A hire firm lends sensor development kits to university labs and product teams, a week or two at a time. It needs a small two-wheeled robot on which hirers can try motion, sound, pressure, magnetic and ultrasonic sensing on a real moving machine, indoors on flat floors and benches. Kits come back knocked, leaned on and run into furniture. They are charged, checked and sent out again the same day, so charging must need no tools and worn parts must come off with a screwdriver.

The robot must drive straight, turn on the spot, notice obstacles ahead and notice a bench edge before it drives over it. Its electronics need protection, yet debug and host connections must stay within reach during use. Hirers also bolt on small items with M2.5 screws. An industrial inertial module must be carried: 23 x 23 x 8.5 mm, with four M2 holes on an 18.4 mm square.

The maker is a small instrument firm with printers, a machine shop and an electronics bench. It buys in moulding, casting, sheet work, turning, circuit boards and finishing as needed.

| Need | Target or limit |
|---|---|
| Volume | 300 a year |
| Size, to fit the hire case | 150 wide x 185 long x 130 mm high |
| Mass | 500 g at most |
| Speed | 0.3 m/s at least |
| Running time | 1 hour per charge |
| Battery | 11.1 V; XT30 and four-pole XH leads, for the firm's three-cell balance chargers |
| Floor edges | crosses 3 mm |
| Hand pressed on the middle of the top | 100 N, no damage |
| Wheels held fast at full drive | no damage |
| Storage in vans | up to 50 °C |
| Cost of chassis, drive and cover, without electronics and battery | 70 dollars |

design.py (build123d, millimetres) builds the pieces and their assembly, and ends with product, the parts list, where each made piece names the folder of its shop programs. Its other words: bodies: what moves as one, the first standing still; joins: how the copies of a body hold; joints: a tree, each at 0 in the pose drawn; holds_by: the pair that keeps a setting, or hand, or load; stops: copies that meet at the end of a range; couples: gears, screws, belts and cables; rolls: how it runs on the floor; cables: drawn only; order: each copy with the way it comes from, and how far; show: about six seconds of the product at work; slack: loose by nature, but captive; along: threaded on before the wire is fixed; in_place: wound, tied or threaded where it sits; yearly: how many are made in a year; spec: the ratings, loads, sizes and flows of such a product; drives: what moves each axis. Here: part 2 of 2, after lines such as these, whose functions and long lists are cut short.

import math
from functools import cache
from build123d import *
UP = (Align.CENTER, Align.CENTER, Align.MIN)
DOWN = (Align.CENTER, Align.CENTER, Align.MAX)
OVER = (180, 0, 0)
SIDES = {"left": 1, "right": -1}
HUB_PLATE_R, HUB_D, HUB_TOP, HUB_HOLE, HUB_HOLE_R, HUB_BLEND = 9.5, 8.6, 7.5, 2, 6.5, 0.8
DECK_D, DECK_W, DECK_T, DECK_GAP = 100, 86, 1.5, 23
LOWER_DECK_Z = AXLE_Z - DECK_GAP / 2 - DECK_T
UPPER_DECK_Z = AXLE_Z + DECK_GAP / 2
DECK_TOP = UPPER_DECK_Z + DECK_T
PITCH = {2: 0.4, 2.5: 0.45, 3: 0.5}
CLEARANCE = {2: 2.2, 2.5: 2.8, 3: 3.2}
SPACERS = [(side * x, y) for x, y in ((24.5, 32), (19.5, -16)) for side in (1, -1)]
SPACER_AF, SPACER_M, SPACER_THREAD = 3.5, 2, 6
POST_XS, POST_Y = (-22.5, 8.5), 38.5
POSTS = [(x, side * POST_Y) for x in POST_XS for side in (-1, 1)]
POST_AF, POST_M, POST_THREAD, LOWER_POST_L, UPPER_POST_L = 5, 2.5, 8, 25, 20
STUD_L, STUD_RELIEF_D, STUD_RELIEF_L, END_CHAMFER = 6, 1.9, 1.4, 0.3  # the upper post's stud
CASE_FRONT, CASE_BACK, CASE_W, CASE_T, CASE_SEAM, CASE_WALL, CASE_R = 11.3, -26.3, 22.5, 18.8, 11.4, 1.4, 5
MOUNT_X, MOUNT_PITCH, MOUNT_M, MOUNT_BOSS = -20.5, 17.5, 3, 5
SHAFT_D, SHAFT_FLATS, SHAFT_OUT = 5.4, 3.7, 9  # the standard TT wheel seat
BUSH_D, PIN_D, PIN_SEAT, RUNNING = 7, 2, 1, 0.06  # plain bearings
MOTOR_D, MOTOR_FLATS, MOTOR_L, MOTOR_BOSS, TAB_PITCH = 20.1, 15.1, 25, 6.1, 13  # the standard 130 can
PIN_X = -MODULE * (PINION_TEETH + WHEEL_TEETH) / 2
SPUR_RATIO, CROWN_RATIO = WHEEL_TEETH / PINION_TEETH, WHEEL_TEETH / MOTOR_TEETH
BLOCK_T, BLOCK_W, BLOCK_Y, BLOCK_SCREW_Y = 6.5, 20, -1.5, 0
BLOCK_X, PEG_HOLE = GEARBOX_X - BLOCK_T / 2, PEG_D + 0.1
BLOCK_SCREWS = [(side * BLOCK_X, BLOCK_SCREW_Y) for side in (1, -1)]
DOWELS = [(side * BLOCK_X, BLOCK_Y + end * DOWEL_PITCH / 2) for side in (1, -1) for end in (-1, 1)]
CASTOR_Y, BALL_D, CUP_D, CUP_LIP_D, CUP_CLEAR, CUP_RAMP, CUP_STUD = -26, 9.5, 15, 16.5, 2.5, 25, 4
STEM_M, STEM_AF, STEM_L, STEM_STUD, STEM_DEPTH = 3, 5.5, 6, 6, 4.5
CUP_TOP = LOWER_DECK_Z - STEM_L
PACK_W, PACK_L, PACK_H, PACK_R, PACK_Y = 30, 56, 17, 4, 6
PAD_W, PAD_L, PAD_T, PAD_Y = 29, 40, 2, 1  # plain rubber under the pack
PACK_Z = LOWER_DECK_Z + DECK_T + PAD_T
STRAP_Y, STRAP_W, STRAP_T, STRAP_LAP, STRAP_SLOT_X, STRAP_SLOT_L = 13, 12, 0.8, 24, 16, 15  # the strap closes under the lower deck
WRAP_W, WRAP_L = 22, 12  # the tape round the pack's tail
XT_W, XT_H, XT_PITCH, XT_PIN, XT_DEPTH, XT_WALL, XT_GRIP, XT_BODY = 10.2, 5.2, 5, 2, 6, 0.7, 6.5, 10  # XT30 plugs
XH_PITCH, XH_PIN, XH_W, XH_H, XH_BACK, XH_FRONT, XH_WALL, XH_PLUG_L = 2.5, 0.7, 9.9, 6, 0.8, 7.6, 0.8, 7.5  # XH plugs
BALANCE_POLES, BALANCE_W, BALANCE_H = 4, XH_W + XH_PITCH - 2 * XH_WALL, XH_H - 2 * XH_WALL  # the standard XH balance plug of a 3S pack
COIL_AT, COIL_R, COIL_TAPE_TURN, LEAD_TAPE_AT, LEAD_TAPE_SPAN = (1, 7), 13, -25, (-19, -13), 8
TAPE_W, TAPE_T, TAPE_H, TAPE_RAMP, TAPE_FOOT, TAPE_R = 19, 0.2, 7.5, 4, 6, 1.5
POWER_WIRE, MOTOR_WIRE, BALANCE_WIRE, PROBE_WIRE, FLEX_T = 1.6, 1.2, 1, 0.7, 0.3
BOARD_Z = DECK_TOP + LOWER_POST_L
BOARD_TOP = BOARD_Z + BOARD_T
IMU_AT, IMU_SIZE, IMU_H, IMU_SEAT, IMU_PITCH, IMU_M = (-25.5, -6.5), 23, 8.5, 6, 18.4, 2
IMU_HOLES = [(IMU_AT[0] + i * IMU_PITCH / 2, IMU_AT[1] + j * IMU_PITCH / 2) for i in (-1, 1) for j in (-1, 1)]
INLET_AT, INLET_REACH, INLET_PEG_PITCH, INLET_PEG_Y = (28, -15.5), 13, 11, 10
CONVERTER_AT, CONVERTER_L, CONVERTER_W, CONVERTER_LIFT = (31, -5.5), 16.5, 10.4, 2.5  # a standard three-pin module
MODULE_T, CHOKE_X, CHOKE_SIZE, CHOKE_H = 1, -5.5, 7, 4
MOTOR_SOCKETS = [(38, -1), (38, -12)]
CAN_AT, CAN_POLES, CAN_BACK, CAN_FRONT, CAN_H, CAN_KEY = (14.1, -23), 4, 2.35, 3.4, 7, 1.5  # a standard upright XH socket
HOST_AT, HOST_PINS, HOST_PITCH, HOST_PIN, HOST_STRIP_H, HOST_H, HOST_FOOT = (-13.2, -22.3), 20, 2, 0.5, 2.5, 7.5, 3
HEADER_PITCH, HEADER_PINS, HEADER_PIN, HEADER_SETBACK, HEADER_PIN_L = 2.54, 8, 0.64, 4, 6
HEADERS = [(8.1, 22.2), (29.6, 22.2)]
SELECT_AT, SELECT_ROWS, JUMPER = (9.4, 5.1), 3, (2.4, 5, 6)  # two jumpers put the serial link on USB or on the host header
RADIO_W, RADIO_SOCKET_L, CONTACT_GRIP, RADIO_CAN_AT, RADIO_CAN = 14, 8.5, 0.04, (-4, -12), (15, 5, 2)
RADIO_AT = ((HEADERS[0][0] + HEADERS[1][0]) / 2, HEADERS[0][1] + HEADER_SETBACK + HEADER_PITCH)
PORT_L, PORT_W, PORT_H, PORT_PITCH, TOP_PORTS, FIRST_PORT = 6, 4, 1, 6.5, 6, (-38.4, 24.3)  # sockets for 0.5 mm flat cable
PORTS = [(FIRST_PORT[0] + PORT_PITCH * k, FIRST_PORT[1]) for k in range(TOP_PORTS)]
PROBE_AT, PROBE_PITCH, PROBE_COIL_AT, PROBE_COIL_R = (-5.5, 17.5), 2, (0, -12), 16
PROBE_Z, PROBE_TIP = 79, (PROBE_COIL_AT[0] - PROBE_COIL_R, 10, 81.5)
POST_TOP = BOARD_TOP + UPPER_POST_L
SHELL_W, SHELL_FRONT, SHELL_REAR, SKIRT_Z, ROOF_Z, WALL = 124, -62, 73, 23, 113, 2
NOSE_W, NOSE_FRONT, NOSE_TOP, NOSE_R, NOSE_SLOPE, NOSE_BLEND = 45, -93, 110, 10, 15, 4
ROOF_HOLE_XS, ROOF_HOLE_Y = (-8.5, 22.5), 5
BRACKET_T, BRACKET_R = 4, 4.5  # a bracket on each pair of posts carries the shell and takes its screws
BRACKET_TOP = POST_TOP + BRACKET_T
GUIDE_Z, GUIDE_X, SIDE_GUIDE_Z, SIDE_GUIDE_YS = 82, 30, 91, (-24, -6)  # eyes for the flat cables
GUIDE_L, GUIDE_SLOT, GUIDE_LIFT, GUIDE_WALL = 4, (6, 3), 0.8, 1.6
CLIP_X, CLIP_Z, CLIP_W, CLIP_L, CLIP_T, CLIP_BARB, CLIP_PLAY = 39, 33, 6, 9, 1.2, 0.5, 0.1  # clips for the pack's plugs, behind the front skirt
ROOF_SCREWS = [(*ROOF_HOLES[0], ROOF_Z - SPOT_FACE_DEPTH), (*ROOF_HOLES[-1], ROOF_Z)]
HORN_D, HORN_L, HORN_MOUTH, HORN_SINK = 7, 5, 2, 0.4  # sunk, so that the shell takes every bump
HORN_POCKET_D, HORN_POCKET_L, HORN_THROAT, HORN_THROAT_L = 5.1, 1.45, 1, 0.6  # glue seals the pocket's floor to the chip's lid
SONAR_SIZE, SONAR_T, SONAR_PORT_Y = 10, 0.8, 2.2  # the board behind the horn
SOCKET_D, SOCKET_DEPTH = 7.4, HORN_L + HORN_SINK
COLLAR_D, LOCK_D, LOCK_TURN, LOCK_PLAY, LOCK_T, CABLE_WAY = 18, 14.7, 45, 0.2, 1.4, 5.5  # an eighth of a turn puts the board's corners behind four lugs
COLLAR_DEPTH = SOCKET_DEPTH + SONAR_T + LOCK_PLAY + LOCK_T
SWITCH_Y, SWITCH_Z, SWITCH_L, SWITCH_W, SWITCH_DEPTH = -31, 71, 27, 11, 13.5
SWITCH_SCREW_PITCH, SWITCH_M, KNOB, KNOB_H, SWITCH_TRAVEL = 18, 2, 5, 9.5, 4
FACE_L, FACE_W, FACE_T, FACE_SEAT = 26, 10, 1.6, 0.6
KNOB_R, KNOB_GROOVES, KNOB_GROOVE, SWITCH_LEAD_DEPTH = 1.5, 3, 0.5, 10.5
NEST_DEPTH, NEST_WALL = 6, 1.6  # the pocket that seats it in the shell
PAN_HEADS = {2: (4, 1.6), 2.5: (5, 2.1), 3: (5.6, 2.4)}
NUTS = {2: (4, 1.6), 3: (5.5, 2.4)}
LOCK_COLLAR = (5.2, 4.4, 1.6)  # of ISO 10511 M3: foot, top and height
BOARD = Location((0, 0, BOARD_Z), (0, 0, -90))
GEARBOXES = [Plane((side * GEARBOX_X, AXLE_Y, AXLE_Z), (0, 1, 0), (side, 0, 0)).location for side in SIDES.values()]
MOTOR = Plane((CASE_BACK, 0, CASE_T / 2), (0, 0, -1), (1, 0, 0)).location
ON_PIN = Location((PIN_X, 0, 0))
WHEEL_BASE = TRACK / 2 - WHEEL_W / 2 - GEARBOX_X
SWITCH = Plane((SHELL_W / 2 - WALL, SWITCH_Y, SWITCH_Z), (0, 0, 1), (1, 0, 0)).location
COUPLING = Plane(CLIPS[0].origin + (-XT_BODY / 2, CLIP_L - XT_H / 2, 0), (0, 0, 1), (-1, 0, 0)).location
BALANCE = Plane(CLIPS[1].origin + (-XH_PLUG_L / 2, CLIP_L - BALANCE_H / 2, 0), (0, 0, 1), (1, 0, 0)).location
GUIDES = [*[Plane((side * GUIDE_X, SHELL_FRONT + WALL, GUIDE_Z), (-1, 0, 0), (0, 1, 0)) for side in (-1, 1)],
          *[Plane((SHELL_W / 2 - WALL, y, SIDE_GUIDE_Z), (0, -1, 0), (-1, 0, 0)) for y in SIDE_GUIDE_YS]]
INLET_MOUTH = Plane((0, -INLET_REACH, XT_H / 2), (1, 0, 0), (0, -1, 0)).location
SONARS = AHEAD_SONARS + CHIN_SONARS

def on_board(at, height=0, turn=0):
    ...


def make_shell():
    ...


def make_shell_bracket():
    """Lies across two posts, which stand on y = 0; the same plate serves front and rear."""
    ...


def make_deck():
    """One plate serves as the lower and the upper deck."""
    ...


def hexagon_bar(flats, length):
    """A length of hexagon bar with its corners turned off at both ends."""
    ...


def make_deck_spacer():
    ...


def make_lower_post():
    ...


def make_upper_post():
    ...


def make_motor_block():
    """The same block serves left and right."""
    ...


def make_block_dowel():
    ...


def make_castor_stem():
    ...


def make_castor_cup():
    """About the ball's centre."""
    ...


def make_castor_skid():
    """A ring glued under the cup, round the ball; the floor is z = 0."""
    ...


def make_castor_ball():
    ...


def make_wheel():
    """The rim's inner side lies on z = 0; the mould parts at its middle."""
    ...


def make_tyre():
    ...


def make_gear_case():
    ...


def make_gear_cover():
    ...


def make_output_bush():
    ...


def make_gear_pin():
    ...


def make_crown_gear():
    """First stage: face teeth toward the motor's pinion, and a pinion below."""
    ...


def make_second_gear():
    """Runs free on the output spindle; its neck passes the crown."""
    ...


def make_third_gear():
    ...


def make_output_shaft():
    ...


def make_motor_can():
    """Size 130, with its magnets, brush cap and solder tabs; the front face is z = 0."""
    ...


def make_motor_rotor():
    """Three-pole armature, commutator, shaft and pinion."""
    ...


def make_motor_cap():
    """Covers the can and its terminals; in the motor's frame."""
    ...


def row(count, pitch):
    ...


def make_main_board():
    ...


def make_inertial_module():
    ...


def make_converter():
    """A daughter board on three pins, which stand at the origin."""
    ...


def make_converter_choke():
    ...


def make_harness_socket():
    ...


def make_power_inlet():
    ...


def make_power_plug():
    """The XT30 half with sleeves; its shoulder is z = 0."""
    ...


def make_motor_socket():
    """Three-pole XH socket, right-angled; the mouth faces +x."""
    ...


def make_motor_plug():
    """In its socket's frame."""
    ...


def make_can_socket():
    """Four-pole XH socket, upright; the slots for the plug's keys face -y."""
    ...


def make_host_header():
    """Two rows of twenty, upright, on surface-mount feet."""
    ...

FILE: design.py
def make_pin_header():
    """Two rows of eight, right-angled; the pins point to -y."""
    face = -HEADER_SETBACK - HEADER_PITCH
    with BuildPart() as header:
        with Locations((0, face + HEADER_PITCH / 2)):
            Box(HEADER_PINS * HEADER_PITCH, HEADER_PITCH, 2 * HEADER_PITCH, align=UP)
        for leg, height in ((0, 1.5 * HEADER_PITCH), (-HEADER_PITCH, 0.5 * HEADER_PITCH)):
            reach = leg - face + HEADER_PIN_L
            with GridLocations(HEADER_PITCH, 0, HEADER_PINS, 1):
                with Locations((0, leg, height + HEADER_PIN / 2)):
                    Box(HEADER_PIN, HEADER_PIN, height + 3, align=DOWN)
                with Locations((0, leg - reach / 2, height)):
                    Box(HEADER_PIN, reach, HEADER_PIN)
    return header.part


def make_select_header():
    with BuildPart() as header:
        Box(2 * HEADER_PITCH, SELECT_ROWS * HEADER_PITCH, HEADER_PITCH, align=UP)
        with Locations((0, 0, HEADER_PITCH + HEADER_PIN_L)):
            with GridLocations(HEADER_PITCH, HEADER_PITCH, 2, SELECT_ROWS):
                Box(HEADER_PIN, HEADER_PIN, HEADER_PITCH + HEADER_PIN_L + 3, align=DOWN)
    return header.part


def make_jumper():
    with BuildPart() as jumper:
        Box(*JUMPER, align=UP)
        with GridLocations(0, HEADER_PITCH, 1, 2):
            Box(HEADER_PIN - CONTACT_GRIP, HEADER_PIN - CONTACT_GRIP, JUMPER[2], align=UP, mode=Mode.SUBTRACT)
    return jumper.part


def make_radio_module():
    """A board on two sockets, whose mouths lie on y = 0; its shield hangs under it."""
    span, top = HEADERS[1][0] - HEADERS[0][0], 2 * HEADER_PITCH
    with BuildPart() as radio:
        with Locations(*[(x, -RADIO_SOCKET_L / 2) for x in row(2, span)]):
            Box(HEADER_PINS * HEADER_PITCH, RADIO_SOCKET_L, top, align=UP)
        with Locations((0, -RADIO_W / 2 - 1, top)):
            Box(2 * span, RADIO_W, MODULE_T, align=UP)
        with Locations((*RADIO_CAN_AT, top)):
            Box(*RADIO_CAN, align=DOWN)
        with BuildSketch(Plane.XZ):
            with Locations(*[(x, HEADER_PITCH) for x in row(2, span)]):
                with GridLocations(HEADER_PITCH, HEADER_PITCH, HEADER_PINS, 2):
                    Rectangle(HEADER_PIN - CONTACT_GRIP, HEADER_PIN - CONTACT_GRIP)
        extrude(amount=HEADER_PIN_L + 0.5, mode=Mode.SUBTRACT)
    return radio.part


def make_temperature_probe():
    with BuildPart() as bead:
        Cylinder(1.2, 6, align=UP)
        fillet(bead.edges().group_by(Axis.Z)[-1], 1)
    return bead.part


def make_sonar_board():
    with BuildPart() as board:
        Box(SONAR_SIZE, SONAR_SIZE, SONAR_T, align=UP)
    return board.part


def make_sonar_horn():
    """Stands over the ultrasonic chip, and shapes its beam."""
    with BuildPart() as horn:
        with BuildSketch(Plane.XZ):
            Polygon((HORN_POCKET_D / 2, 0), (HORN_D / 2, 0), (HORN_D / 2, HORN_L - END_CHAMFER), (HORN_D / 2 - END_CHAMFER, HORN_L), (HORN_MOUTH / 2, HORN_L),
                    (HORN_THROAT / 2, HORN_POCKET_L + HORN_THROAT_L), (HORN_THROAT / 2, HORN_POCKET_L), (HORN_POCKET_D / 2, HORN_POCKET_L), align=None)
        revolve()
    return horn.part


# ---------------------------------------------------------------- battery and switch

def make_battery():
    with BuildPart() as pack:
        Box(PACK_W, PACK_L, PACK_H, align=UP)
        fillet(pack.edges(), PACK_R)
    return pack.part


def make_battery_pad():
    with BuildPart() as pad:
        Box(PAD_W, PAD_L, PAD_T, align=UP)
    return pad.part


def make_battery_strap():
    """Over the pack and through the lower deck, whose underside is z = 0; its ends lap there."""
    with BuildPart() as strap:
        with BuildSketch(Plane.XZ, mode=Mode.PRIVATE) as bundle:
            Rectangle(PACK_W, DECK_T + PAD_T + PACK_H, align=(Align.CENTER, Align.MIN))
            fillet(bundle.vertices().group_by(Axis.Y)[-1], PACK_R)
        with BuildSketch(Plane.XZ):
            add(offset(bundle.sketch_local, STRAP_T, mode=Mode.PRIVATE))
            add(bundle.sketch_local, mode=Mode.SUBTRACT)
            Rectangle(STRAP_LAP, 2 * STRAP_T, align=(Align.CENTER, Align.MAX))
        extrude(amount=STRAP_W / 2, both=True)
    return strap.part


def make_pack_tape():
    """Wraps the pack's tail; in the pack's frame."""
    tail, top, bottom = (PACK_L + TAPE_T) / 2, PACK_H + TAPE_T / 2, -TAPE_T / 2
    with BuildPart() as tape:
        with BuildSketch(Plane.YZ):
            with BuildLine():
                FilletPolyline((tail - WRAP_L, top), (tail, top), (tail, bottom), (tail - WRAP_L, bottom), radius=PACK_R + TAPE_T / 2)
            trace(line_width=TAPE_T)
        extrude(amount=WRAP_W / 2, both=True)
    return tape.part


def make_balance_plug():
    """Its mouths lie on z = 0, and its cores leave at the flange."""
    with BuildPart() as plug:
        Box(BALANCE_W, BALANCE_H, XH_PLUG_L, align=UP)
        with Locations((0, 0, XH_PLUG_L)):
            Box(BALANCE_W + 2 * XH_WALL, BALANCE_H, 0.6, align=DOWN)
        with GridLocations(XH_PITCH, 0, BALANCE_POLES, 1):
            Box(XH_PIN, XH_PIN, XH_PLUG_L - 2, align=UP, mode=Mode.SUBTRACT)
    return plug.part


def tape_strip(span, far_end):
    """Stuck to the deck at its -x end, up and over a span of leads, and on by the corners of its far end."""
    start = -span / 2 - TAPE_RAMP
    with BuildPart() as tape:
        with BuildSketch(Plane.XZ):
            with BuildLine():
                FilletPolyline((start - TAPE_FOOT, TAPE_T / 2), (start, TAPE_T / 2), (-span / 2, TAPE_H), (span / 2, TAPE_H), *far_end, radius=TAPE_R)
            trace(line_width=TAPE_T)
        extrude(amount=TAPE_W / 2, both=True)
    return tape.part


def make_coil_tape():
    """Lies across the whole coil of spare lead, and folds down round its far side."""
    span = 2 * (COIL_R + 2 * TAPE_R)
    return tape_strip(span, [(span / 2 + TAPE_R, TAPE_H - 2 * TAPE_R)])


def make_lead_tape():
    """Holds the right motor's leads down on their way to the coil."""
    end = LEAD_TAPE_SPAN / 2 + TAPE_RAMP
    return tape_strip(LEAD_TAPE_SPAN, [(end, TAPE_T / 2), (end + TAPE_FOOT, TAPE_T / 2)])


def make_switch_body():
    with BuildPart() as body:
        Box(SWITCH_L, SWITCH_W, SWITCH_DEPTH, align=DOWN)
        chamfer(body.edges().filter_by(Axis.Z), 0.6)
        Box(KNOB + SWITCH_TRAVEL + 2 * RUNNING, KNOB + 2 * RUNNING, 2, mode=Mode.SUBTRACT)
        with Locations((0, 0, -1)):
            Box(KNOB + SWITCH_TRAVEL + 3, KNOB + 2 + 2 * RUNNING, 3 + 2 * RUNNING, align=DOWN, mode=Mode.SUBTRACT)
        with GridLocations(SWITCH_SCREW_PITCH, 0, 2, 1):
            Hole(SWITCH_M / 2, 7)
    return body.part


def make_switch_slider():
    with BuildPart() as slider:
        with Locations((0, 0, -1 - RUNNING)):
            Box(KNOB + 3, KNOB + 2, 3, align=DOWN)
            with BuildSketch(Plane.XY.offset(-1 - RUNNING)):
                RectangleRounded(KNOB, KNOB, KNOB_R)
        extrude(amount=KNOB_H + 1 + RUNNING)
        chamfer(slider.edges().group_by(Axis.Z)[-1], 0.4)
        with Locations((0, 0, KNOB_H)):
            with GridLocations(KNOB / (KNOB_GROOVES + 1), 0, KNOB_GROOVES, 1):
                Box(KNOB_GROOVE, KNOB, KNOB_GROOVE, mode=Mode.SUBTRACT)
    return slider.part


def make_switch_plate():
    with BuildPart() as plate:
        with BuildSketch():
            SlotOverall(FACE_L, FACE_W)
            Rectangle(KNOB + SWITCH_TRAVEL + 0.6, KNOB + 0.6, mode=Mode.SUBTRACT)
        extrude(amount=FACE_T)
        with Locations((0, 0, FACE_T)):
            with GridLocations(SWITCH_SCREW_PITCH, 0, 2, 1):
                CounterBoreHole(CLEARANCE[SWITCH_M] / 2, PAN_HEADS[SWITCH_M][0] / 2 + 0.2, FACE_T - FACE_SEAT)
    return plate.part


# ---------------------------------------------------------------- screws and nuts

def pan_screw(size, length):
    across, height = PAN_HEADS[size]
    with BuildPart() as screw:
        Cylinder(across / 2, height, align=UP)
        fillet(screw.edges().group_by(Axis.Z)[-1], height / 2)
        Cylinder(size / 2, length, align=DOWN)
        chamfer(screw.edges().group_by(Axis.Z)[0], 0.6 * PITCH[size])
        with BuildSketch(Plane.XY.offset(height)):
            Rectangle(size, size / 5)
            Rectangle(size / 5, size)
        extrude(amount=-height / 2, mode=Mode.SUBTRACT)
    return screw.part


def nut(size):
    with BuildPart() as body:
        add(hexagon_bar(*NUTS[size]))
        Hole(size / 2)
    return body.part


def make_spacer_screw():
    return pan_screw(SPACER_M, 6)


def make_chassis_screw():
    return pan_screw(POST_M, 8)


def make_motor_screw():
    return pan_screw(MOUNT_M, 25)


def make_roof_screw():
    return pan_screw(POST_M, 25)


def make_module_screw():
    return pan_screw(IMU_M, 10)


def make_switch_screw():
    return pan_screw(SWITCH_M, 8)


def make_module_nut():
    return nut(IMU_M)


def make_castor_nut():
    foot, top, height = LOCK_COLLAR
    with BuildPart() as body:
        add(nut(STEM_M))
        with Locations((0, 0, NUTS[STEM_M][1])):
            Cone(foot / 2, top / 2, height, align=UP)
        Hole(STEM_M / 2)
    return body.part


# ---------------------------------------------------------------- leads

def spot(place, *at):
    return (place * Location(at)).position


def lead(diameter, finish, corners):
    """A lead through the corners, bent at each as gently as its straight runs allow."""
    corners = [Vector(c) for c in corners]
    runs = [b - a for a, b in zip(corners, corners[1:])]
    ways = [run.normalized() for run in runs]
    room = [run.length * (0.8 if k in (0, len(runs) - 1) else 0.5) for k, run in enumerate(runs)]
    stations = [(corners[0], ways[0])]
    for k, corner in enumerate(corners[1:-1]):
        back = min(room[k], room[k + 1])
        if (corner - ways[k] * back - stations[-1][0]).length > diameter:
            stations.append((corner - ways[k] * back, ways[k]))
        stations.append((corner + ways[k + 1] * back, ways[k + 1]))
    stations.append((corners[-1], ways[-1]))
    return {"d": diameter, "finish": finish, "through": [["frame", [round(v, 2) for v in at], [round(v, 3) for v in way]] for at, way in stations]}


def coil(centre, radius, side, heading, low, rise):
    """Corners of two turns, entered on one side in x while heading one way in y."""
    signs = [(1, -1), (1, 1), (-1, 1), (-1, -1)] * 2
    return [(centre[0] + side * i * radius, centre[1] + heading * j * radius, low + rise * k / 4) for k, (i, j) in enumerate(signs)]


def power_leads():
    """From the pack's nose to the coupling, through the switch, and to the board by a loop that lets the shell lift off."""
    leads = []
    for pole, finish in ((1, "#d8281e plastic"), (-1, "black plastic")):
        across = pole * XT_PITCH / 2
        plug, socket = spot(COUPLING, across, 0, XT_GRIP), spot(COUPLING, across, 0, -XT_BODY)
        inlet = spot(on_board(INLET_AT) * INLET_MOUTH, across, 0, XT_GRIP)
        below, above = (spot(SWITCH, end * SWITCH_L / 2, -across, -SWITCH_LEAD_DEPTH) for end in (-1, 1))
        pack, rise, cross = Vector(PACK_W / 4, PACK_Y - PACK_L / 2, PACK_Z + PACK_H / 2 + across), inlet.X - 8, -49 - pole
        leads += [lead(POWER_WIRE, finish, [pack, pack - (0, 14, 0), (pack.X, plug.Y, plug.Z), plug]),
                  lead(POWER_WIRE, finish, [socket, socket + (8, 0, 0), (below.X, below.Y, socket.Z), below]),
                  lead(POWER_WIRE, finish, [above, (above.X, above.Y, 97 + pole), (32, cross, 94), (rise, cross, 90), (rise, cross, 50 - pole),
                                            (rise, inlet.Y, 50 - pole), (rise, inlet.Y, inlet.Z), inlet])]
    return leads


def balance_lead():
    """A core from each end of each cell; the plug comes out of its clip and under the skirt to the charger."""
    leads = []
    for across, finish in zip(row(BALANCE_POLES, XH_PITCH), ("black", "#2858c8", "#f0c020", "#d8281e")):
        pack, plug = Vector(-PACK_W / 4, PACK_Y - PACK_L / 2, PACK_Z + PACK_H / 2 + across / 2), spot(BALANCE, across, 0, XH_PLUG_L)
        leads.append(lead(BALANCE_WIRE, f"{finish} plastic", [pack, pack - (0, 10, 0), (pack.X, -45, plug.Z), (pack.X, plug.Y, plug.Z), plug]))
    return leads


def motor_leads():
    """Up round the deck's edge, through the coil of spare lead and forward under the board."""
    leads = []
    for n, (side, gearbox) in enumerate(zip(SIDES.values(), GEARBOXES)):
        for core, finish in ((1, "#f0c020 plastic"), (-1, "black plastic")):
            tab = spot(gearbox * MOTOR, 0, side * core * TAB_PITCH / 2, -MOTOR_L - 2)
            plug = spot(on_board(MOTOR_SOCKETS[n]), XH_BACK + XH_WALL + XH_PLUG_L, core * XH_PITCH, XH_H / 2)
            x, bend, under, low = -side * LEAD_TAPE_AT[0] + core * 0.7, tab.Y - 11.5 + core / 2, BOARD_Z - 7 + 1.5 * n, DECK_TOP + 1.1 + 2.7 * n
            leads.append(lead(MOTOR_WIRE, finish, [
                tab, (tab.X, bend, tab.Z), (tab.X + core * 0.7, bend, DECK_TOP + 6), (tab.X + core * 0.7, -33, DECK_TOP + 4), (x, -27, DECK_TOP + 4), (x, -8, DECK_TOP + 4),
                *coil(COIL_AT, COIL_R + core * 0.7, side, 1, low, 1.3)[1:], (COIL_AT[0], -9, low + 3), (plug.X, -28, under), (plug.X, plug.Y - 7, under), plug - (0, 7, 0), plug]))
    return leads


def probe_leads():
    leads = []
    for core in (1, -1):
        pad, apart = spot(on_board(PROBE_AT), core * PROBE_PITCH / 2, 0, 0), core * PROBE_WIRE / 2
        turns = coil(PROBE_COIL_AT, PROBE_COIL_R + apart, 1, -1, PROBE_Z, 1)
        leads.append(lead(PROBE_WIRE, "black plastic", [pad, (pad.X, pad.Y, PROBE_Z), *turns[1:-1], Vector(PROBE_TIP) - (apart, 8, 0), Vector(PROBE_TIP) - (apart, 0, 0)]))
    return leads


def flex_cables():
    """Eight-way flat cables, led round the front and left walls, over the switch and clear of the posts. The last loop lets the shell lie beside the robot while they are plugged."""
    # of each sonar: the run straight out of its collar, the corners from there, its first guide, and its lane in the guides
    ways = [(8, [(0, -66, 103), (12, -54, 86)], 1, 4), (10, [], 2, 0), (10, [], 0, 1), (11, [], 1, 3), (12, [], 1, 2)]
    cables = []
    for sonar, (out, corners, first, lane) in zip(SONARS, ways):
        start = spot(sonar.location, 0, SONAR_PORT_Y + PORT_W / 2, -SOCKET_DEPTH - SONAR_T - PORT_H / 2)
        end = spot(on_board(PORTS[1 + lane]), 0, PORT_W / 2, PORT_H / 2)
        eyes = [spot(guide.location, x, 0, GUIDE_LIFT + GUIDE_SLOT[1] * (lane + 1) / (len(SONARS) + 1)) for guide in GUIDES for x in row(2, 3 * GUIDE_L)[::-1]]
        eyes = [*eyes[2 * first:4], (46, -45, SIDE_GUIDE_Z - 2), *eyes[4:]]
        loop = [(x, end.Y, z) for x, z in ((eyes[-1].X, SIDE_GUIDE_Z), (50, 102), (12, 102), (12, 89), (46, 89), (46, end.Z))]
        cables.append(lead(FLEX_T, "white plastic", [start, start + sonar.y_dir * out, *corners, *eyes, *loop, end]))
    return cables


if __name__ == "__main__":
    deck, chassis_screw, spacer_screw = make_deck(), make_chassis_screw(), make_spacer_screw()
    spacer, lower_post, upper_post, block = make_deck_spacer(), make_lower_post(), make_upper_post(), make_motor_block()
    case, cover, bush, pin, cap = make_gear_case(), make_gear_cover(), make_output_bush(), make_gear_pin(), make_motor_cap()
    can, rotor, shaft = make_motor_can(), make_motor_rotor(), make_output_shaft()
    crown, second, third = make_crown_gear(), make_second_gear(), make_third_gear()
    wheel, tyre, motor_screw, roof_screw = make_wheel(), make_tyre(), make_motor_screw(), make_roof_screw()
    module_screw, module_nut, switch_screw = make_module_screw(), make_module_nut(), make_switch_screw()
    socket, plug, header, power_plug = make_motor_socket(), make_motor_plug(), make_pin_header(), make_power_plug()
    sonar_board, horn, dowel, jumper, bracket = make_sonar_board(), make_sonar_horn(), make_block_dowel(), make_jumper(), make_shell_bracket()
    assembly = Compound(children=[
        *[Location((0, 0, z)) * deck for z in (LOWER_DECK_Z, UPPER_DECK_Z)],  # Deck
        *[Location((x, y, LOWER_DECK_Z + DECK_T)) * spacer for x, y in SPACERS],  # Deck spacer
        *[Location((x, y, LOWER_DECK_Z), OVER) * spacer_screw for x, y in SPACERS],  # Spacer screw
        *[Location((x, y, DECK_TOP)) * spacer_screw for x, y in SPACERS],  # Spacer screw
        Location((0, CASTOR_Y, LOWER_DECK_Z), OVER) * make_castor_stem(),  # Castor stem-1
        Location((0, CASTOR_Y, LOWER_DECK_Z + DECK_T)) * make_castor_nut(),  # Castor nut-1
        Location((0, CASTOR_Y, BALL_D / 2)) * make_castor_cup(),  # Castor cup-1
        Location((0, CASTOR_Y, BALL_D / 2)) * make_castor_ball(),  # Castor ball-1
        Location((0, CASTOR_Y, 0)) * make_castor_skid(),  # Castor skid-1
        *[Location((side * BLOCK_X, BLOCK_Y, LOWER_DECK_Z + DECK_T)) * block for side in SIDES.values()],  # Motor block
        *[Location((x, y, LOWER_DECK_Z)) * dowel for x, y in DOWELS],  # Block dowel
        *[Location((x, y, LOWER_DECK_Z), OVER) * chassis_screw for x, y in BLOCK_SCREWS],  # Chassis screw
        *[Location((x, y, DECK_TOP)) * chassis_screw for x, y in BLOCK_SCREWS],  # Chassis screw
        *[box * Location((MOUNT_X, y, CASE_T)) * motor_screw for box in GEARBOXES for y in row(2, MOUNT_PITCH)],  # Motor screw
        *[box * case for box in GEARBOXES],  # Gear case
        *[box * cover for box in GEARBOXES],  # Gear cover
        *[box * bush for box in GEARBOXES],  # Output bush
        *[box * ON_PIN * pin for box in GEARBOXES],  # Gear pin
        *[box * ON_PIN * crown for box in GEARBOXES],  # Crown gear
        *[box * second for box in GEARBOXES],  # Second gear
        *[box * ON_PIN * third for box in GEARBOXES],  # Third gear
        *[box * shaft for box in GEARBOXES],  # Output shaft
        *[box * MOTOR * can for box in GEARBOXES],  # Motor can
        *[box * MOTOR * rotor for box in GEARBOXES],  # Motor rotor
        *[box * MOTOR * cap for box in GEARBOXES],  # Motor cap
        *[box * Location((0, 0, WHEEL_BASE)) * wheel for box in GEARBOXES],  # Wheel
        *[box * Location((0, 0, WHEEL_BASE)) * tyre for box in GEARBOXES],  # Tyre
        *[Location((x, y, UPPER_DECK_Z), OVER) * chassis_screw for x, y in POSTS],  # Chassis screw
        *[box * Location((0, 0, WHEEL_BASE + HUB_TOP)) * chassis_screw for box in GEARBOXES],  # Chassis screw
        *[Location((x, y, BRACKET_TOP)) * chassis_screw for x, y in POSTS],  # Chassis screw
        Location((0, PAD_Y, PACK_Z - PAD_T)) * make_battery_pad(),  # Battery pad-1
        Location((0, PACK_Y, PACK_Z)) * make_battery(),  # Battery-1
        Location((0, PACK_Y, PACK_Z)) * make_pack_tape(),  # Pack tape-1
        Location((0, STRAP_Y, LOWER_DECK_Z)) * make_battery_strap(),  # Battery strap-1
        BALANCE * make_balance_plug(),  # Balance plug-1
        Location((*COIL_AT, DECK_TOP), COIL_TAPE_TURN) * make_coil_tape(),  # Coil tape-1
        Location((*LEAD_TAPE_AT, DECK_TOP)) * make_lead_tape(),  # Lead tape-1
        *[Location((x, y, DECK_TOP)) * lower_post for x, y in POSTS],  # Lower post
        *[Location((x, y, BOARD_TOP)) * upper_post for x, y in POSTS],  # Upper post
        BOARD * make_main_board(),  # Main board-1
        on_board(IMU_AT) * make_inertial_module(),  # Inertial module-1
        *[on_board(at, IMU_SEAT) * module_screw for at in IMU_HOLES],  # Module screw
        *[BOARD * Location(at, OVER) * module_nut for at in IMU_HOLES],  # Module nut
        on_board(CONVERTER_AT) * make_converter(),  # Converter-1
        on_board(CONVERTER_AT, CONVERTER_LIFT + MODULE_T) * Location((CHOKE_X, 0)) * make_converter_choke(),  # Converter choke-1
        on_board(INLET_AT) * make_power_inlet(),  # Power inlet-1
        *[on_board(at) * socket for at in MOTOR_SOCKETS],  # Motor socket
        *[on_board(at) * plug for at in MOTOR_SOCKETS],  # Motor plug
        on_board(CAN_AT) * make_can_socket(),  # CAN socket-1
        on_board(HOST_AT) * make_host_header(),  # Host header-1
        *[on_board(at, turn=180) * header for at in HEADERS],  # Pin header
        on_board(SELECT_AT) * make_select_header(),  # Select header-1
        *[on_board(SELECT_AT, HEADER_PITCH) * Location((x, HEADER_PITCH / 2)) * jumper for x in row(2, HEADER_PITCH)],  # Jumper
        on_board(RADIO_AT, turn=180) * make_radio_module(),  # Radio module-1
        Location(PROBE_TIP, (-90, 0, 0)) * make_temperature_probe(),  # Temperature probe-1
        *[place * power_plug for place in (COUPLING, on_board(INLET_AT) * INLET_MOUTH)],  # Power plug
        COUPLING * make_harness_socket(),  # Harness socket-1
        Location((0, 0, 0)) * make_shell(),  # Shell-1
        *[Location((0, y, POST_TOP)) * bracket for y in (-POST_Y, POST_Y)],  # Shell bracket
        *[Location(at) * roof_screw for at in ROOF_SCREWS],  # Roof screw
        *[place.offset(-SOCKET_DEPTH - SONAR_T).location * sonar_board for place in SONARS],  # Sonar board
        *[place.offset(-SOCKET_DEPTH).location * horn for place in SONARS],  # Sonar horn
        SWITCH * make_switch_body(),  # Switch body-1
        SWITCH * Location((-SWITCH_TRAVEL / 2, 0, 0)) * make_switch_slider(),  # Switch slider-1
        SWITCH * Location((0, 0, WALL)) * make_switch_plate(),  # Switch plate-1
        *[SWITCH * Location((x, 0, WALL + FACE_SEAT)) * switch_screw for x in row(2, SWITCH_SCREW_PITCH)],  # Switch screw
    ])


def copies(name, *numbers):
    return [f"{name}-{n}" for n in numbers]


def thread(size, start, end, male=False):
    return {"male": male, "d": size, "pitch": PITCH[size], "from": start, "to": end}


def both_ends(size, length, depth):
    return [thread(size, [0, 0, 0], [0, 0, depth]), thread(size, [0, 0, length], [0, 0, length - depth])]


def part(unit, material, finish, grams, **more):
    return {"bought": unit, "material": material, "finish": finish, "grams": grams, **more}


def step(put, way=(0, 0, 1), travel=30):
    return {"put": put, "from": list(way), "travel": travel}


GEARMOTOR = "TT gear motor with metal gearbox 1:90, 3-6 V, 120 rpm, 1.5 A stalled"
CASTOR = "plastic ball castor 9.5 with M3 stud"
WHEEL = "wheel 60 x 8 for TT gear motors, with rubber tyre"
POWER_SWITCH = "slide switch harness 3 A 20 V with face plate"
CONVERTER = "step-down converter module OKI-78SR-5, 5 V 1.5 A"
GEARMOTOR_PARTS = ["Gear case", "Gear cover", "Output bush", "Gear pin", "Crown gear", "Second gear", "Third gear", "Output shaft", "Motor can", "Motor rotor", "Motor cap"]
# At 6 V the motor stalls at 0.0028 N m and runs free at 10,800 rpm; 90:1 at 60% efficiency, rated at a quarter of stall
STALL_TORQUE, WHEEL_SPEED = 0.15, 720
RATED_TORQUE = STALL_TORQUE / 4
MOTOR_OHMS, FEED_OHMS = 4, 1  # the winding, and the most that the bridge and resettable fuse add to it
PEAK_TORQUE = STALL_TORQUE * MOTOR_OHMS / (MOTOR_OHMS + FEED_OHMS)
CONNECTORS = ["Power inlet-1", "CAN socket-1", "Host header-1", "Select header-1", *copies("Motor socket", 1, 2), *copies("Pin header", 1, 2)]
SWITCH_PARTS, BELOW = ["Switch body-1", "Switch slider-1"], (0, 0, -1)

bodies, joints, couples, drives = {"frame": []}, [], [], []
motor_groups, wheel_steps = [], []
for n, (name, side) in enumerate(SIDES.items(), 1):
    gearbox = GEARBOXES[n - 1]
    train = [("wheel", "Output shaft", 0, None), ("third gear", "Third gear", PIN_X, -SPUR_RATIO), ("second gear", "Second gear", 0, -SPUR_RATIO),
             ("crown gear", "Crown gear", PIN_X, -SPUR_RATIO), ("rotor", "Motor rotor", CASE_BACK, -side * CROWN_RATIO)]
    for k, (stage, piece, x, ratio) in enumerate(train):
        bodies[f"{name} {stage}"] = [f"{piece}-{n}"]
        joints.append({"name": f"{name} {stage}", "type": "hinge", "on": "frame", "moves": f"{name} {stage}",
                       "at": list(spot(gearbox, x, 0, CASE_T / 2)), "axis": [0, 1, 0] if stage == "rotor" else [1, 0, 0]})
        if ratio:
            couples.append({"follows": f"{name} {stage}", "drive": f"{name} {train[k - 1][0]}", "ratio": ratio, "between": [f"{piece}-{n}", f"{train[k - 1][1]}-{n}"]})
    bodies[f"{name} wheel"] += [f"Wheel-{n}", f"Tyre-{n}", f"Chassis screw-{8 + n}"]
    drives.append({"joint": f"{name} wheel", "by": [f"Motor can-{n}", f"Motor rotor-{n}"], "rated": RATED_TORQUE, "peak": PEAK_TORQUE, "speed": WHEEL_SPEED})
    motor_groups += [{"group": f"{name} block", "steps": [{"put": [f"Motor block-{n}"]}, step(copies("Block dowel", 2 * n - 1, 2 * n), BELOW)]},
                     {"group": f"{name} drive", "steps": [{"put": [f"{piece}-{n}" for piece in GEARMOTOR_PARTS]}, step([f"@{name} block"], (-side, 0, 0)),
                                                          step(copies("Motor screw", 2 * n - 1, 2 * n), (side, 0, 0))]}, step([f"@{name} drive"])]
    wheel_steps += [step([f"Wheel-{n}", f"Tyre-{n}"], (side, 0, 0)), step([f"Chassis screw-{8 + n}"], (side, 0, 0))]
sonar_steps, sonar_numbers = [], range(1, len(SONARS) + 1)
for n, place, (back, moves) in zip(sonar_numbers, SONARS, [(COLLAR_DEPTH, [[0, 0, 4], [0, 36, 0]]), *[(15, [])] * 2, *[(9, [[0, 20, 0]])] * 2]):
    sonar_steps += [{"group": f"sonar {n}", "steps": [{"put": [f"Sonar board-{n}"]}, step([f"Sonar horn-{n}"], place.z_dir, 10)]},
                    {"put": [f"@sonar {n}"], "turn": {"at": list(place.origin), "axis": list(place.z_dir), "angle": -LOCK_TURN},
                     "path": [list(place.z_dir * -back), *moves, [0, 0, -ROOF_Z]]}]

product = {
    "name": "Two-wheeled robot development kit",
    "yearly": 300,
    "pieces": {
        "Shell": {"folder": "shell", "material": "PETG", "finish": "#0f3cc8 plastic"},

        "Deck": {"folder": "deck", "material": "aluminium 5052-H32", "finish": "#b01c24 anodised aluminium"},
        "Motor block": {"folder": "motor_block", "material": "aluminium 6061-T6", "finish": "aluminium"},
        "Shell bracket": {"folder": "shell_bracket", "material": "aluminium 5052-H32", "finish": "aluminium",
                          "threads": [thread(POST_M, [x, ROOF_HOLE_Y, BRACKET_T], [x, ROOF_HOLE_Y, 0]) for x in ROOF_HOLE_XS]},
        "Main board": {"folder": "main_board", "material": "FR4", "finish": "#16305c plastic"},
        "Sonar board": {"folder": "sonar_board", "material": "FR4", "finish": "#1c5c30 plastic"},
        "Sonar horn": {"folder": "sonar_horn", "material": "ABS", "finish": "black plastic"},
        "Castor skid": {"folder": "castor_skid", "material": "PA6", "finish": "white plastic"},
        "Deck spacer": part("hexagon standoff M2 x 23, female-female, 3.5 across flats, brass", "brass", "brass", 1.7, threads=both_ends(SPACER_M, DECK_GAP, SPACER_THREAD)),
        "Lower post": part("hexagon standoff M2.5 x 25, female-female, 5 across flats, aluminium", "aluminium", "aluminium", 1.2, threads=both_ends(POST_M, LOWER_POST_L, POST_THREAD)),
        "Upper post": part("male-female hexagon standoff M2.5 x 20 + 6, 5 across flats, aluminium", "aluminium", "aluminium", 1.1,
                           threads=[thread(POST_M, [0, 0, -STUD_RELIEF_L], [0, 0, -STUD_L], True), thread(POST_M, [0, 0, UPPER_POST_L], [0, 0, UPPER_POST_L - POST_THREAD])]),
        "Wheel": part(WHEEL, "ABS", "black plastic", 4.6),
        "Tyre": part(WHEEL, "rubber NR", "black rubber", 6),
        "Gear case": part(GEARMOTOR, "ABS", "#35a4e6 plastic", 3.5),
        "Gear cover": part(GEARMOTOR, "ABS", "#35a4e6 plastic", 2.6),
        "Motor cap": part(GEARMOTOR, "ABS", "#8cc8ee plastic", 2.5),
        "Output bush": part(GEARMOTOR, "sintered bronze", "bronze", 0.2),
        "Gear pin": part(GEARMOTOR, "steel", "steel", 0.4),
        "Crown gear": part(GEARMOTOR, "sintered steel", "steel", 3.6),
        "Second gear": part(GEARMOTOR, "brass", "brass", 3.5),
        "Third gear": part(GEARMOTOR, "sintered steel", "steel", 2.6),
        "Output shaft": part(GEARMOTOR, "steel", "steel", 4.8, threads=[thread(POST_M, [0, 0, CASE_T + SHAFT_OUT], [0, 0, CASE_T + SHAFT_OUT - POST_THREAD])]),
        "Motor can": part(GEARMOTOR, "steel", "zinc steel", 11),
        "Motor rotor": part(GEARMOTOR, "steel", "copper", 6),
        "Castor cup": part(CASTOR, "PA6", "white plastic", 1.3, threads=[thread(STEM_M, [0, 0, CUP_TOP - BALL_D / 2 + CUP_STUD], [0, 0, CUP_TOP - BALL_D / 2], True)]),
        "Castor ball": part(CASTOR, "acetal (POM)", "white plastic", 0.6),
        "Castor stem": part("male-female hexagon standoff M3 x 6 + 6, 5.5 across flats, brass", "brass", "brass", 1.4,
                            threads=[thread(STEM_M, [0, 0, -0.75], [0, 0, -STEM_STUD], True), thread(STEM_M, [0, 0, STEM_L], [0, 0, STEM_L - STEM_DEPTH])]),
        "Battery": part("lithium polymer battery 3S 11.1 V 650 mAh with protection board and its own thermistor cut-out, XT30 and balance leads", "lithium polymer", "#4a4448 plastic", 60),
        "Balance plug": part("XH plug, 4 poles, 3 A", "PA6", "white plastic", 0.4),
        "Battery pad": part("self-adhesive non-slip rubber pad 29 x 40 x 2", "rubber", "black rubber", 2.7),
        "Battery strap": part("double-sided hook-and-loop strap 12 x 150", "fabric", "black fabric", 0.8, flexible=True),
        "Pack tape": part("adhesive filament tape 22 wide", "PET", "#d8d0d0 plastic", 0.2, flexible=True),
        "Coil tape": part("adhesive paper tape 19 wide", "card", "#d8c8a8 plastic", 0.15, flexible=True),
        "Lead tape": part("adhesive paper tape 19 wide", "card", "#d8c8a8 plastic", 0.1, flexible=True),
        "Inertial module": part("industrial six-axis inertial module IIM-46230, 3.3 V, with board-to-board plug", "aluminium", "#4e443e paint", 10),
        "Radio module": part("Bluetooth low-energy radio module 3.3 V on two header sockets", "FR4", "black plastic", 6),
        "Converter": part(CONVERTER, "FR4", "#1c7a48 plastic", 1),
        "Converter choke": part(CONVERTER, "ferrite", "dark grey plastic", 1),
        "Temperature probe": part("NTC thermistor 10k, epoxy bead on a twin lead", "epoxy", "black plastic", 0.1),
        "Power inlet": part("XT30PW board socket, 15 A", "PA6", "#f2b600 plastic", 1.3),
        "Power plug": part("XT30U plug, 15 A", "PA6", "#f2b600 plastic", 1),
        "Harness socket": part("XT30U cable socket, 15 A", "PA6", "#f2b600 plastic", 1),
        "Motor socket": part("XH board socket, 3 poles, right angle, 3 A", "PA6", "white plastic", 0.4),
        "Motor plug": part("XH plug, 3 poles, 3 A", "PA6", "white plastic", 0.3),
        "CAN socket": part("XH board socket, 4 poles, upright, 3 A", "PA6", "white plastic", 0.5),
        "Host header": part("pin header 2 x 20, 2.0 pitch, upright, surface mount", "brass", "brass", 1.3),  # brass pins in a PA6 strip
        "Pin header": part("pin header 2 x 8, 2.54 pitch, right angle", "brass", "black plastic", 1.5),  # brass pins in a PA6 strip
        "Select header": part("pin header 2 x 3 for jumpers, 2.54 pitch, upright", "brass", "black plastic", 0.4),  # brass pins in a PA6 strip
        "Jumper": part("jumper shunt, 2.54 mm pitch, 3 A", "PA6", "black plastic", 0.1),
        "Switch body": part(POWER_SWITCH, "ABS", "black plastic", 5, threads=[thread(SWITCH_M, [x, 0, 0], [x, 0, -7]) for x in row(2, SWITCH_SCREW_PITCH)]),
        "Switch slider": part(POWER_SWITCH, "ABS", "black plastic", 0.5),
        "Switch plate": part("face plate of the slide switch", "ABS", "black plastic", 0.3),
        # Chassis, spacer and motor screws come with a dry nylon locking patch; no liquid threadlocker is used, as it cracks ABS
        "Spacer screw": {"bought": "ISO7045 M2x6"},
        "Chassis screw": {"bought": "ISO7045 M2.5x8"},
        "Motor screw": {"bought": "ISO7045 M3x25"},
        "Roof screw": {"bought": "ISO7045 M2.5x25"},
        "Module screw": {"bought": "ISO7045 M2x10"},
        "Switch screw": {"bought": "ISO7045 M2x8", "finish": "blackened steel"},
        "Block dowel": {"bought": "ISO2338 2.5x6"},
        "Module nut": {"bought": "ISO4032 M2"},
        "Castor nut": {"bought": "ISO10511 M3"},
    },
    "bodies": {**bodies, "castor": ["Castor ball-1"], "power switch": ["Switch slider-1"]},
    "joins": [
        *[[f"Block dowel-{n}", f"Motor block-{(n + 1) // 2}", "press"] for n in (1, 2, 3, 4)],
        ["Battery pad-1", "Deck-1", "glue"], ["Pack tape-1", "Battery-1", "glue"],
        ["Castor skid-1", "Castor cup-1", "glue"],
        ["Battery strap-1", "Battery-1", "tie"], ["Battery strap-1", "Deck-1", "tie"],
        ["Harness socket-1", "Shell-1", "snap"], ["Balance plug-1", "Shell-1", "snap"],
        *[[copy, "Deck-2", "glue"] for copy in ("Coil tape-1", "Lead tape-1")],
        *[[copy, "Main board-1", "solder"] for copy in ["Converter-1", *CONNECTORS]],
        # Plugs are held by their spring contacts, and pull out by hand
        *[[f"Motor plug-{n}", f"Motor socket-{n}", "press"] for n in (1, 2)],
        *[["Radio module-1", copy, "press"] for copy in copies("Pin header", 1, 2)],
        *[[copy, "Select header-1", "press"] for copy in copies("Jumper", 1, 2)],
        ["Power plug-1", "Harness socket-1", "press"], ["Power plug-2", "Power inlet-1", "press"],
        *[[f"Sonar horn-{n}", f"Sonar board-{n}", "glue"] for n in sonar_numbers],
        *[[f"Sonar board-{n}", "Shell-1", "glue"] for n in sonar_numbers],  # the lugs hold the board; a dab of silicone only keeps it from turning back
    ],
    "joints": [
        *joints,
        {"name": "castor", "type": "ball", "on": "frame", "moves": "castor", "at": [0, CASTOR_Y, BALL_D / 2], "axis": [1, 0, 0], "slack": True},
        {"name": "power switch", "type": "slide", "on": "frame", "moves": "power switch", "at": list(SWITCH.position), "axis": [0, 0, 1],
         "range": [0, SWITCH_TRAVEL], "holds_by": ["Switch slider-1", "Switch body-1"]},
    ],
    "stops": [{"joint": "power switch", "at": at, "between": ["Switch slider-1", "Switch body-1"]} for at in (0, SWITCH_TRAVEL)],
    "couples": couples,
    "drives": drives,
    # The castor's ball is free about every axis, and rolls as the floor takes it
    "rolls": {"along": [0, -1, 0], "wheels": [["left wheel", "Tyre-1"], ["right wheel", "Tyre-2"], ["castor.tilt", "Castor ball-1"]]},
    # Rails
    #   11.1 V, 3 A: battery, XT30 coupling, slide switch in the red core (the only stop), XT30 inlet J1, fuse F1, reverse diode D1
    #   6 V, 3 A: step-down converter U19; feeds only the two bridges, so no duty can give a motor more than its 6 V
    #   5 V, 1.5 A: converter A1; feeds the CAN socket J2 and the host header J3
    #   3.3 V, 1 A: U2, through diodes from 5 V or any USB socket; controller, debugger, microphones, six-axis sensor, barometer, magnetometer, inertial module J14, radio J15 and J16
    #   1.8 V, 0.6 A: U3; the nine sonar ports J20 to J28
    # Loads
    #   left and right motor: gate drivers U4 and U5, MOSFET bridges Q1 to Q4 and Q5 to Q8 (4 A), resettable fuses F2 and F3 (15 V, hold 0.5 A, trip 1 A;
    #     a stall draws 1.2 to 1.4 A), sockets J4 and J5, yellow and black cores of 0.25 mm2
    #   sonars in the nose, both front corners and the chin: ports J21 to J25, flat cables with their contacts on opposite sides, so that pin 1 meets pin 1
    #   temperature probe: divider on converter U23, black twin lead
    # Charging, with the shell on and the switch off: the balance plug and the XT30 unclip from under the front skirt, for a 3S balance charger at 0.65 A.
    # To change the pack, the shell comes off by its two screws, the strap is opened under the deck, and the pack slides out rearward.
    "cables": [*power_leads(), *balance_lead(), *motor_leads(), *probe_leads(), *flex_cables()],
    "order": [
        {"put": ["Deck-1"]},
        step(["Castor stem-1"], BELOW), step(["Castor nut-1"]), step(["Castor cup-1", "Castor ball-1"], BELOW), step(["Castor skid-1"], BELOW),
        *motor_groups, step(copies("Chassis screw", 1, 2), BELOW),
        step(copies("Deck spacer", 1, 2, 3, 4)), step(copies("Spacer screw", 1, 2, 3, 4), BELOW),
        step(["Battery pad-1"]),
        {"group": "upper deck", "steps": [{"put": ["Deck-2"]}, step(copies("Lower post", 1, 2, 3, 4)), step(copies("Chassis screw", 5, 6, 7, 8), BELOW)]},
        step(["@upper deck"]), step(copies("Spacer screw", 5, 6, 7, 8)), step(copies("Chassis screw", 3, 4)), step(["Coil tape-1"]), step(["Lead tape-1"]),
        # The pack slides in from the rear, leads first, through the slack strap
        {"group": "pack", "steps": [{"put": ["Battery-1"]}, step(["Pack tape-1"], (0, 1, 0))]},
        {"put": ["@pack"], "path": [[0, 0, 0.5], [0, DECK_D, 0]]}, {"put": ["Battery strap-1"], "in_place": "tied"},
        *wheel_steps,
        {"group": "board", "steps": [
            {"put": ["Main board-1"]}, step(["Converter-1", "Converter choke-1"]),
            step(CONNECTORS), step(["Jumper-1"]), step(["Jumper-2"]),
            step(["Inertial module-1"]), step(copies("Module screw", 1, 2, 3, 4)), step(copies("Module nut", 1, 2, 3, 4), BELOW),
            step(["Radio module-1"], (1, 0, 0))]},
        step(["@board"]), step(copies("Upper post", 1, 2, 3, 4)), step(["Temperature probe-1"]),
        step(copies("Motor plug", 1, 2), (0, -1, 0), 15), step(copies("Shell bracket", 1, 2)), step(copies("Chassis screw", 11, 12, 13, 14)),
        {"group": "shell", "steps": [
            {"put": ["Shell-1"]}, *sonar_steps,
            {"put": SWITCH_PARTS, "path": [[-NEST_DEPTH - KNOB_H - 1, 0, 0], [0, 0, -ROOF_Z]]}, step(["Switch plate-1"], (1, 0, 0)), step(copies("Switch screw", 1, 2), (1, 0, 0)),
            {"put": ["Harness socket-1"], "path": [[0, CLIP_L, 0], [0, 0, -CLIP_Z]]}]},
        # With the shell on its side next to the robot, the flat cables are latched in their ports; the harness is plugged as the shell is lifted over
        step(["Power plug-2"], (-1, 0, 0), 15), step(["@shell"], travel=100), step(copies("Roof screw", 1, 2), travel=40),
        {"put": ["Balance plug-1"], "path": [[0, CLIP_L, 0], [0, 0, -CLIP_Z]]}, {"put": ["Power plug-1"], "path": [[-XT_BODY, 0, 0], [0, 0, -CLIP_Z]]},
    ],
    "show": [
        {"move": {"power switch": SWITCH_TRAVEL}, "seconds": 0.5},
        {"move": {"roll": 300}, "seconds": 2},
        {"move": {"roll": 180}, "seconds": 1},
        {"move": {"roll": 260}, "seconds": 0.8},
        {"move": {"roll": 0}, "seconds": 1.7},
    ],
    "spec": {
        "grams": 440,
        "volts": 11.1, "run_hours": 1, "size": [SHELL_W + KNOB_H - WALL, SHELL_REAR - NOSE_FRONT, None],
        # a hand pressed on the roof, and both motors stalled
        "loads": [{"on": "Shell-1", "newtons": 100, "way": [0, 0, -1], "at": [0, 0, ROOF_Z]}, *({"joint": f"{name} wheel", "newton_metres": STALL_TORQUE} for name in SIDES)],
    },
}
